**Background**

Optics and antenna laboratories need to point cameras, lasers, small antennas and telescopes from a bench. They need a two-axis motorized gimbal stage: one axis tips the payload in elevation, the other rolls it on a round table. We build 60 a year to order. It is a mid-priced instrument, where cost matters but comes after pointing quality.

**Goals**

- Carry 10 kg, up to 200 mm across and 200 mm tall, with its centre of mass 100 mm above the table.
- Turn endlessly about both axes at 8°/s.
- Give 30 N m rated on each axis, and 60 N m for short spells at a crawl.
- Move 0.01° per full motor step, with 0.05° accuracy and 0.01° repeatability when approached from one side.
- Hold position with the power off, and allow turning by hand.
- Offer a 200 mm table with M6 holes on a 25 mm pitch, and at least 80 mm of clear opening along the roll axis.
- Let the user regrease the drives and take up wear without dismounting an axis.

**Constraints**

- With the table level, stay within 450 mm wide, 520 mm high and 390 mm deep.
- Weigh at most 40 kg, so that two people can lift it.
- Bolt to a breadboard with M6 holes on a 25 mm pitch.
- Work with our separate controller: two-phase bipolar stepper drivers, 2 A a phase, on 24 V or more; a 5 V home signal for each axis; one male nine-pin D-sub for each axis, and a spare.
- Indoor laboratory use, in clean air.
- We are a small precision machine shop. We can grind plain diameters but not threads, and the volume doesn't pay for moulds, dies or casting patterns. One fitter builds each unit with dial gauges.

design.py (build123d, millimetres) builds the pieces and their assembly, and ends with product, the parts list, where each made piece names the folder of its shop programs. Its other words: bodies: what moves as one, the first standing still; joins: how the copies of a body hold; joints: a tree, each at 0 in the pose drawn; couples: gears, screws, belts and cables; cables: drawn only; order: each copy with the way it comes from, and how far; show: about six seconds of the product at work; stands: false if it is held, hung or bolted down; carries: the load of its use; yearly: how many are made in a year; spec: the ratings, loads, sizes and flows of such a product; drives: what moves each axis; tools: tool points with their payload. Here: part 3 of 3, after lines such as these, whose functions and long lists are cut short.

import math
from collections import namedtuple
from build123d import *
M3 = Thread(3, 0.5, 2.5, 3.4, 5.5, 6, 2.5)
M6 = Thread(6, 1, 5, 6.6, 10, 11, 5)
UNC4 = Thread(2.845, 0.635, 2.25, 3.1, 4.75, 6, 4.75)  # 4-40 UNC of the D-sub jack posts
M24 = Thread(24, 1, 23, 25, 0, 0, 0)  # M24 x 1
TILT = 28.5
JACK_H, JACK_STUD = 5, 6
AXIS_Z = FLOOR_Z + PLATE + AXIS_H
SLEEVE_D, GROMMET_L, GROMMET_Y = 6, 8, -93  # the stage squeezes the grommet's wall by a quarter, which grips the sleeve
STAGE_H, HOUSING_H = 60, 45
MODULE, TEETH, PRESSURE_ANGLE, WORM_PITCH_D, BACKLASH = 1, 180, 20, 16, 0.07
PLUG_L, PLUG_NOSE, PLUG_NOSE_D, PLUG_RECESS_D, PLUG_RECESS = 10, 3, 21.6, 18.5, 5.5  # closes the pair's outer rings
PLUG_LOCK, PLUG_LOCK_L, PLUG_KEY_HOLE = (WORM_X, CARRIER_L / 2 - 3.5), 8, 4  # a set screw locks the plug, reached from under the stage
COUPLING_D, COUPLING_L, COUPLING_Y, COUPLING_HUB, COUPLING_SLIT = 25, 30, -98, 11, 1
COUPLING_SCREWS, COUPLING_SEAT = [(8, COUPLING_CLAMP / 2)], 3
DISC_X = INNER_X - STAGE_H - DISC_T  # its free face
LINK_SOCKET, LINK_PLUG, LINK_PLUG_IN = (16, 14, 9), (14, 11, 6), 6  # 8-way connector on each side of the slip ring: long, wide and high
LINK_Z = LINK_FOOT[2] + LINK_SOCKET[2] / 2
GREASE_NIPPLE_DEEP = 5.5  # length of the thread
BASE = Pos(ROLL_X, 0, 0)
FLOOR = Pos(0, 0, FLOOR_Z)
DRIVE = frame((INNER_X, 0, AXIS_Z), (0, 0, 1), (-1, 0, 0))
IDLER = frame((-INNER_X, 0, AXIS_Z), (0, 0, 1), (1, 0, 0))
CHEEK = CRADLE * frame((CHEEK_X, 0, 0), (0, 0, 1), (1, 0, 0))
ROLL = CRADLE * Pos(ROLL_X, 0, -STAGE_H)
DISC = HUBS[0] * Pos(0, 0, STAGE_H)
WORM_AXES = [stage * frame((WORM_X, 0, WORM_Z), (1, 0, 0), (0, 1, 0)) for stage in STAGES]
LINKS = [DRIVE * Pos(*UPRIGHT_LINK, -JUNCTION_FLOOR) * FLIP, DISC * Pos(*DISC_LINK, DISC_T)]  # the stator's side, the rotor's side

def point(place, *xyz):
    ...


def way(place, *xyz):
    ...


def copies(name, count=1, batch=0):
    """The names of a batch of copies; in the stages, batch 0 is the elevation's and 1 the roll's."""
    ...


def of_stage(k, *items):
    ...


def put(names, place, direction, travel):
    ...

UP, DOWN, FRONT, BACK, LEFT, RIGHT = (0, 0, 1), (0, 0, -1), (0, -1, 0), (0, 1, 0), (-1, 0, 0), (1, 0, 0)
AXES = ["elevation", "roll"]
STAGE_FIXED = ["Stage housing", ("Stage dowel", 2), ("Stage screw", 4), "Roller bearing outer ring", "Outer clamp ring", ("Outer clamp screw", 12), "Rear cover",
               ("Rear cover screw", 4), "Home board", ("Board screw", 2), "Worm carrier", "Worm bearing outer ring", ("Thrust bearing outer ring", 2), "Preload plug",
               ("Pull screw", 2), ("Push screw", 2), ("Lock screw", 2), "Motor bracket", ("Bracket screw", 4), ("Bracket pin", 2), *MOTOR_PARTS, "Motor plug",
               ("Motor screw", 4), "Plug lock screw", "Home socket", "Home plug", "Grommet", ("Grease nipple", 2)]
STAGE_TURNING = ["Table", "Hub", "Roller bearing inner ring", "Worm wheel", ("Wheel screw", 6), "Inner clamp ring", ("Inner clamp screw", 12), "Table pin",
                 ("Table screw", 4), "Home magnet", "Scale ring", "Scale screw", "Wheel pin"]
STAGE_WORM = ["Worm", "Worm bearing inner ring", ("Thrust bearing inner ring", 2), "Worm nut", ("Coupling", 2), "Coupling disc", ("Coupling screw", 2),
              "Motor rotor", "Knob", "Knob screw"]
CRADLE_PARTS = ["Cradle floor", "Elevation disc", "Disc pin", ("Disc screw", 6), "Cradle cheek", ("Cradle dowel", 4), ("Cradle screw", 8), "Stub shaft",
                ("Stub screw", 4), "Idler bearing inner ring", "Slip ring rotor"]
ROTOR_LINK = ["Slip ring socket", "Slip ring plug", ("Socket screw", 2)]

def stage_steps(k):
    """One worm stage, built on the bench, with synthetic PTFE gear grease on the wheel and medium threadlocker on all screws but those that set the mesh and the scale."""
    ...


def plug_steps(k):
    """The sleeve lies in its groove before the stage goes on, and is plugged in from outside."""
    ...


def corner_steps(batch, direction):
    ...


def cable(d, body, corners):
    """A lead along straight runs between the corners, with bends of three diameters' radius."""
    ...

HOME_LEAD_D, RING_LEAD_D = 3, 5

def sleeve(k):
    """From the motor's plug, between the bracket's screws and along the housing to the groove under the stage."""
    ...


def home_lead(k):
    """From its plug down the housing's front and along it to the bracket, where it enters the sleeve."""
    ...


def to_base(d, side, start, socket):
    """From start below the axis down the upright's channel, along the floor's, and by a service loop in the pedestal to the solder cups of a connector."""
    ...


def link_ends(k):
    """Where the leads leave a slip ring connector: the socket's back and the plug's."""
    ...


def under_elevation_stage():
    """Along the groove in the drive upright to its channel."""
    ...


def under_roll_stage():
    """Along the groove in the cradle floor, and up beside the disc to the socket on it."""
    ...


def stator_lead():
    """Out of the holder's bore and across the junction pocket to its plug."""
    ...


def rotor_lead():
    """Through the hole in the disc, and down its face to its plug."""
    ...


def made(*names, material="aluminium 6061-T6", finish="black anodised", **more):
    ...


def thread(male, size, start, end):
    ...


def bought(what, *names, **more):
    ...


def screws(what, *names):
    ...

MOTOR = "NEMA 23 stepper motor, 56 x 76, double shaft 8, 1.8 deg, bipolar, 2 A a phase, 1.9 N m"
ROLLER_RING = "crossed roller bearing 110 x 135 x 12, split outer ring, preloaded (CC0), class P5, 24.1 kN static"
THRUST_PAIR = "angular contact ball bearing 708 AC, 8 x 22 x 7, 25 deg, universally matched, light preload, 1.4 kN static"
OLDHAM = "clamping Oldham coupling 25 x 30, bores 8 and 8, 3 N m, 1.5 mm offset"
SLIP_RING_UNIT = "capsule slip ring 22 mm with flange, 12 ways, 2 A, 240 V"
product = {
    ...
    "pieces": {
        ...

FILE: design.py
        **made("Preload plug", material="free-cutting steel 11SMnPb30", finish="blackened steel", threads=[thread(True, M24, [0, 0, PLUG_NOSE], [0, 0, PLUG_L])]),
        **screws("ISO4762 M6x16", "Pedestal screw", "Corner floor screw", "Corner upright screw", "Disc screw", "Bracket screw"),
        **screws("ISO4762 M6x20", "Cradle screw"),
        **screws("ISO4762 M6x25", "Floor screw", "Foot screw"),
        **screws("ISO4762 M6x30", "Stage screw"),
        **screws("ISO4762 M5x12", "Lock screw"),
        **screws("ISO4762 M5x16", "Table screw"),
        **screws("ISO4762 M5x10", "Slip ring screw"),
        **screws("ISO4762 M4x12", "Cover screw", "Motor screw"),
        **screws("ISO4762 M4x10", "Outer clamp screw", "Inner clamp screw", "Stub screw", "Wheel screw"),
        **screws("ISO4762 M4x8", "Holder screw"),
        **screws("ISO4762 M3x6", "Socket screw"),
        **screws("ISO4035 M8x1", "Worm nut"),
        **screws("ISO4762 M4x30", "Pull screw"),
        **screws("ISO4762 M2x6", "Board screw"),
        **screws("ISO10642 M3x8", "Floor strip screw", "Upright strip screw", "Rear cover screw", "Junction cover screw"),
        **screws("ISO4026 M5x25", "Push screw"),
        **screws("ISO4026 M3x5", "Scale screw"),
        **bought("nylon-tipped set screw M3 x 8", "Plug lock screw", material="stainless steel", finish="stainless steel", grams=0.3,
                 threads=[thread(True, M3, [0, 0, 0], [0, 0, -PLUG_LOCK_L])]),
        **bought("ISO4026 M4x12", "Knob screw", finish="blackened steel"),
        **bought("ISO4762 M3x10", "Coupling screw", finish="blackened steel"),
        **bought("hardened dowel pin 6 m6 x 16, steel, ISO 8734", "Base dowel", "Riser dowel", "Foot dowel", "Cradle dowel", "Stage dowel",
                 material="hardened steel, 60 HRC", finish="ground steel", grams=3.5),
        **bought("hardened dowel pin 4 m6 x 10, steel, ISO 8734", "Table pin", "Disc pin", "Wheel pin", "Bracket pin",
                 material="hardened steel, 60 HRC", finish="ground steel", grams=1),
        **bought("BEARING 698", "Worm bearing outer ring", "Worm bearing inner ring"),
        **bought(THRUST_PAIR, "Thrust bearing outer ring", material="bearing steel", finish="ground steel", grams=8),
        **bought(THRUST_PAIR, "Thrust bearing inner ring", material="bearing steel", finish="ground steel", grams=4),
        **bought("grease nipple M6, DIN 71412 A, straight", "Grease nipple", material="zinc steel", finish="zinc steel", grams=3.1,
                 threads=[thread(True, M6, [0, 0, -GREASE_NIPPLE_DEEP], [0, 0, 0])]),
        **bought("BEARING 6004", "Idler bearing outer ring", "Idler bearing inner ring"),
        **bought("bore circlip DIN 472 42 x 1.75, groove 44.5 x 1.85", "Circlip", material="spring steel", finish="blackened spring steel", grams=5.4, flexible=True),
        **bought("MAGNET 6x3", "Home magnet"),
        **bought(ROLLER_RING, "Roller bearing outer ring", material="bearing steel", finish="ground steel", grams=210),
        **bought(ROLLER_RING, "Roller bearing inner ring", material="bearing steel", finish="ground steel", grams=190),
        **bought(MOTOR, "Motor front cap", "Motor rear cap", material="die-cast aluminium", finish="aluminium", grams=70),
        **bought(MOTOR, "Motor stator", material="laminated steel", finish="black paint", grams=590),
        **bought(MOTOR, "Motor rotor", material="steel", finish="ground steel", grams=330),
        **bought("keyed crimp plug for the motor, 4 ways, 3 A", "Motor plug", material="PA6", finish="white plastic", grams=1),
        **bought("JST GH socket SM03B-GHS-TB, 3 ways, 1 A", "Home socket", material="PA6", finish="black plastic", grams=0.2),
        **bought("JST GH plug GHR-03V-S, 3 ways, 1 A", "Home plug", material="PA6", finish="black plastic", grams=0.1),
        **bought("keyed crimp socket with mounting foot, 8 ways, 5 A", "Slip ring socket", material="PA6", finish="black plastic", grams=3),
        **bought("keyed crimp plug, 8 ways, 5 A", "Slip ring plug", material="PA6", finish="black plastic", grams=1.5),
        **bought("rubber cable grommet sleeve 6 x 10 x 8", "Grommet", material="rubber CR", finish="black rubber", grams=0.5),
        **bought(OLDHAM, "Coupling disc", material="acetal (POM)", finish="#eee6c8 plastic", grams=3.5),
        **bought(OLDHAM, "Coupling", material="aluminium", finish="aluminium", grams=13,
                 threads=[thread(False, M3, [x, COUPLING_SLIT / 2, z], [x, 9, z]) for x, z in COUPLING_SCREWS]),
        **bought(SLIP_RING_UNIT, "Slip ring stator", material="ABS", finish="black plastic", grams=22),
        **bought(SLIP_RING_UNIT, "Slip ring rotor", material="ABS", finish="black plastic", grams=6),
        **bought("D-sub connector DE-9, male, solder cups, 5 A", "D-sub connector", material="plated steel", finish="nickel", grams=6),

        **bought("D-sub jack post 4-40, 5 + 6", "Jack post", material="brass", finish="nickel", grams=0.8,
                 threads=[thread(True, UNC4, [0, 0, 0], [0, 0, -JACK_STUD])]),
        **bought("dust cap for a DE-9 plug", "Dust cap", material="LDPE", finish="white plastic", grams=0.4),
    },
    "bodies": {
        "frame": ["Base flange-1", *of_stage(0, *STAGE_FIXED)],
        "cradle": of_stage(0, *CRADLE_PARTS, *STAGE_TURNING) + of_stage(1, *STAGE_FIXED, *ROTOR_LINK),
        "table": of_stage(1, *STAGE_TURNING),
        "elevation worm": of_stage(0, *STAGE_WORM),
        "roll worm": of_stage(1, *STAGE_WORM),
    },
    "joins": [
        *[[dowel_copy, holder, "press"] for name, count, batch, holder in (
            ("Base dowel", 2, 0, "Base flange-1"), ("Riser dowel", 2, 0, "Pedestal-1"), ("Foot dowel", 2, 0, "Drive upright-1"), ("Cradle dowel", 4, 0, "Cradle floor-1"),
            ("Stage dowel", 2, 0, "Drive upright-1"), ("Stage dowel", 2, 1, "Cradle floor-1"), ("Disc pin", 1, 0, "Elevation disc-1"),
            ("Table pin", 1, 0, "Hub-1"), ("Table pin", 1, 1, "Hub-2"),
            ("Bracket pin", 2, 0, "Stage housing-1"), ("Bracket pin", 2, 1, "Stage housing-2")) for dowel_copy in copies(name, count, batch)],
        ["Idler cap-1", "Idler upright-1", "press"],
        ["Dust cap-1", "D-sub connector-1", "press"],
        *[[*of_stage(k, a, b), how] for k in (0, 1) for a, b, how in (
            ("Home magnet", "Table", "glue"), ("Wheel pin", "Hub", "press"), ("Roller bearing inner ring", "Hub", "press"),
            ("Worm bearing inner ring", "Worm", "press"), ("Home socket", "Home board", "solder"), ("Home plug", "Home socket", "press"),
            ("Motor plug", "Motor rear cap", "press"), ("Slip ring plug", "Slip ring socket", "press"))],
        *[[ring, f"Worm-{k + 1}", "press"] for k in (0, 1) for ring in copies("Thrust bearing inner ring", 2, k)],
        *[[hub_copy, shaft, "clamp"] for k in (0, 1) for hub_copy, shaft in zip(copies("Coupling", 2, k), of_stage(k, "Motor rotor", "Worm"))],
    ],
    "joints": [
        {"name": "elevation", "type": "hinge", "on": "frame", "moves": "cradle", "at": [DISC_X, 0, AXIS_Z], "axis": [1, 0, 0]},
        {"name": "roll", "type": "hinge", "on": "cradle", "moves": "table", "at": point(ROLL, 0, 0, STAGE_H), "axis": way(ROLL, *UP)},
        *[{"name": f"{name} worm", "type": "hinge", "on": carrier_body, "moves": f"{name} worm", "at": point(axis, 0, 0, 0), "axis": way(axis, *UP)}
          for name, carrier_body, axis in zip(AXES, ("frame", "cradle"), WORM_AXES)],
    ],
    # Worm and wheel are drawn with BACKLASH on each. The carrier, with 0.5 of travel, is set so that the tightest spot of a full turn runs free;
    # the Oldham coupling takes the offset.
    # Line contact over 7 of the throat: 205 MPa at the rated torque and 290 at the peak, if one tooth carries it all.
    "couples": [{"follows": f"{name} worm", "drive": name, "ratio": ratio, "between": of_stage(k, "Worm", "Worm wheel")}
                for k, (name, ratio) in enumerate(zip(AXES, (TEETH, -TEETH)))],
    # The motor gives 0.7 N m at 240 rpm on 24 V, and 1.5 at a crawl. Greased and running, the mesh has a friction of 0.1 and an efficiency of 0.37:
    # 30 N m asks 0.45 of the motor. At a crawl they are 0.17 and 0.25: 60 N m asks 1.3. The worms lock themselves, so there are no brakes.
    "drives": [{"joint": name, "by": of_stage(k, "Motor stator", "Motor rotor"), "rated": 30, "peak": 60, "speed": 8} for k, name in enumerate(AXES)],
    # The payload is set on the crossing of the axes; 100 off it adds 9.8 N m to the 4.1 N m of the cradle itself
    "tools": [{"on": "Table-2", "at": point(ROLL, 0, 0, STAGE_H), "payload_kg": 10}],
    # Supply, all from the separate controller, whose stop key cuts both drivers:
    #   motor rail, 24 to 48 V, chopped to 2 A a phase: pins 6 to 9 of each D-sub (5 A contacts, 0.34 mm2 wire)
    #   sensor rail, 5 V, 10 mA an axis: pins 1 and 4; the open-collector home output on pin 5 has its 1 k pull-up in the controller
    # Each stage has one sleeve of seven wires: four to the motor's plug, and three that leave it at the bracket as the home lead.
    # Elevation: driver 1 and input 1, middle D-sub, first cable; the second is its home lead.
    # Roll: driver 2 and input 2, right D-sub, third cable to the socket behind the junction cover; the fourth and fifth are the slip ring's own leads,
    #   each with a plug (two ways crimped together for each phase wire, three for the sensor); the sixth runs from the socket on the disc
    #   to the motor, and the seventh is its home lead. The left D-sub is a capped spare.
    # Every lead is made up on the bench, the D-subs soldered to theirs; plugs and socket pass the floor's slot, and lie in the channels before the strips go on.
    # A home lead's three wires run on inside the sleeve to the connector or the slip ring; the lead is drawn only as far as the sleeve
    "cables": [
        cable(SLEEVE_D, "frame", sleeve(0) + under_elevation_stage() + to_base(SLEEVE_D, -1, 120, 1)),
        cable(HOME_LEAD_D, "frame", home_lead(0)),
        cable(RING_LEAD_D, "frame", [link_ends(0)[0], point(LINKS[0], -16, 0, LINK_Z)] + to_base(RING_LEAD_D, 1, 95, 2)),
        cable(RING_LEAD_D, "frame", stator_lead()),
        cable(RING_LEAD_D, "cradle", rotor_lead()),
        cable(SLEEVE_D, "cradle", sleeve(1) + under_roll_stage()),
        cable(HOME_LEAD_D, "cradle", home_lead(1)),
    ],
    "order": [
        {"group": "base", "steps": [
            {"put": ["Base flange-1"]},
            put(copies("Base dowel", 2), BASE, UP, 20),
            put(["Pedestal-1"], BASE, UP, 20),
            put(copies("Pedestal screw", 4), BASE, DOWN, 30),
            {"group": "connectors", "steps": [
                {"put": ["Connector cover-1"]},
                put(copies("D-sub connector", 3), BASE, FRONT, 20),
                put(copies("Jack post", 6), BASE, FRONT, 20),
                put(["Dust cap-1"], BASE, FRONT, 15)]},
            put(["@connectors"], BASE, FRONT, 40),
            put(copies("Cover screw", 2), BASE, DOWN, 25),
            put(copies("Riser dowel", 2), BASE, UP, 20)]},
        {"put": ["@base"]},
        {"group": "yoke", "steps": [  # joined on the bench, where the floor's underside is free
            {"put": ["Drive upright-1"]},
            put(copies("Stage dowel", 2), DRIVE, UP, 20),
            put(copies("Foot dowel", 2), FLOOR, DOWN, 20),
            put(["Yoke floor-1"], FLOOR, DOWN, 20),
            put(copies("Foot screw", 4), FLOOR, DOWN, 35),
            *corner_steps(0, LEFT)]},
        put(["@yoke"], FLOOR, UP, 20),
        put(copies("Floor screw", 8), FLOOR, UP, 40),
        put(["Slip ring socket-1"], DRIVE, DOWN, 25),
        put(copies("Socket screw", 2), DRIVE, DOWN, 25),
        put(["Floor strip-1"], FLOOR, UP, 50),
        put(copies("Floor strip screw", 6), FLOOR, UP, 15),
        put(["Upright strip-1"], DRIVE, UP, 50),
        put(copies("Upright strip screw", 4), DRIVE, UP, 15),
        put(["Grommet-1"], DRIVE, UP, 15),
        stage_steps(0),
        put(["@elevation stage"], DRIVE, UP, 60),
        put(copies("Stage screw", 4), DRIVE, UP, 80),
        *plug_steps(0),
        {"group": "cradle", "steps": [
            {"put": ["Cradle floor-1"]},
            put(copies("Stage dowel", 2, 1), ROLL, UP, 20),
            put(copies("Cradle dowel", 2), ROLL, RIGHT, 20),
            put(copies("Cradle dowel", 2, 1), ROLL, LEFT, 20),
            put(["Elevation disc-1"], ROLL, RIGHT, 20),
            put(copies("Cradle screw", 4), ROLL, RIGHT, 35),
            put(["Disc pin-1"], ROLL, RIGHT, 15),
            put(["Slip ring socket-2"], DISC, UP, 15),
            put(copies("Socket screw", 2, 1), DISC, UP, 15),
            {"group": "cheek", "steps": [
                {"put": ["Cradle cheek-1"]},
                put(["Stub shaft-1"], CHEEK, UP, 45),
                put(copies("Stub screw", 4), CHEEK, UP, 25)]},
            put(["@cheek"], ROLL, LEFT, 20),
            put(copies("Cradle screw", 4, 1), ROLL, LEFT, 35)]},
        put(["@cradle"], ROLL, LEFT, 30),
        put(copies("Disc screw", 6), DISC, UP, 30),
        {"group": "slip ring", "steps": [
            {"put": ["Slip ring holder-1"]},
            put(["Slip ring stator-1", "Slip ring rotor-1"], DRIVE, UP, 35),
            put(copies("Slip ring screw", 3), DRIVE, UP, 25)]},
        put(["@slip ring"], DRIVE, DOWN, 75),  # the rotor's plug goes ahead, through the hole in the disc
        put(copies("Holder screw", 3), DRIVE, DOWN, 25),
        *[put([f"Slip ring plug-{k + 1}"], LINKS[k], RIGHT, LINK_PLUG_IN + 2) for k in (0, 1)],
        put(["Junction cover-1"], DRIVE, DOWN, 10),
        put(copies("Junction cover screw", 4), DRIVE, DOWN, 15),
        {"group": "idler", "steps": [
            {"put": ["Idler upright-1"]},
            put(["Idler bearing outer ring-1", "Idler bearing inner ring-1"], IDLER, UP, 25),
            put(["Circlip-1"], IDLER, UP, 10),
            put(["Idler cap-1"], IDLER, DOWN, 10)]},
        put(["@idler"], FLOOR, LEFT, 40),  # on to the trued stub; its brackets are tightened where the cradle turns evenly
        *corner_steps(1, RIGHT),
        put(["Grommet-2"], ROLL, UP, 15),
        stage_steps(1),
        put(["@roll stage"], ROLL, UP, 180),
        put(copies("Stage screw", 4, 1), ROLL, UP, 70),
        *plug_steps(1),
    ],
    "show": [
        {"move": {"elevation": -TILT}, "seconds": 1},
        {"move": {"roll": 180}, "seconds": 1.5},
        {"move": {"elevation": -TILT - 60, "roll": 90}, "seconds": 1.5},
        {"move": {"elevation": 90 - TILT, "roll": -45}, "seconds": 2},
        {"move": {"elevation": 360, "roll": 0}, "seconds": 3},
    ],
    "stands": True,  # four M6 hold it to the bench; loose, it tips first toward the front, at about 26 degrees
    "carries": [{"on": ["Table-2"], "newtons": 100}],
    "spec": {"grams": 36000, "size": [400, None, 480], "volts": 24, "mates": [["Motor bracket-1", "NEMA 23"]],
             "loads": [{"joint": name, "newton_metres": 30} for name in AXES]},
}
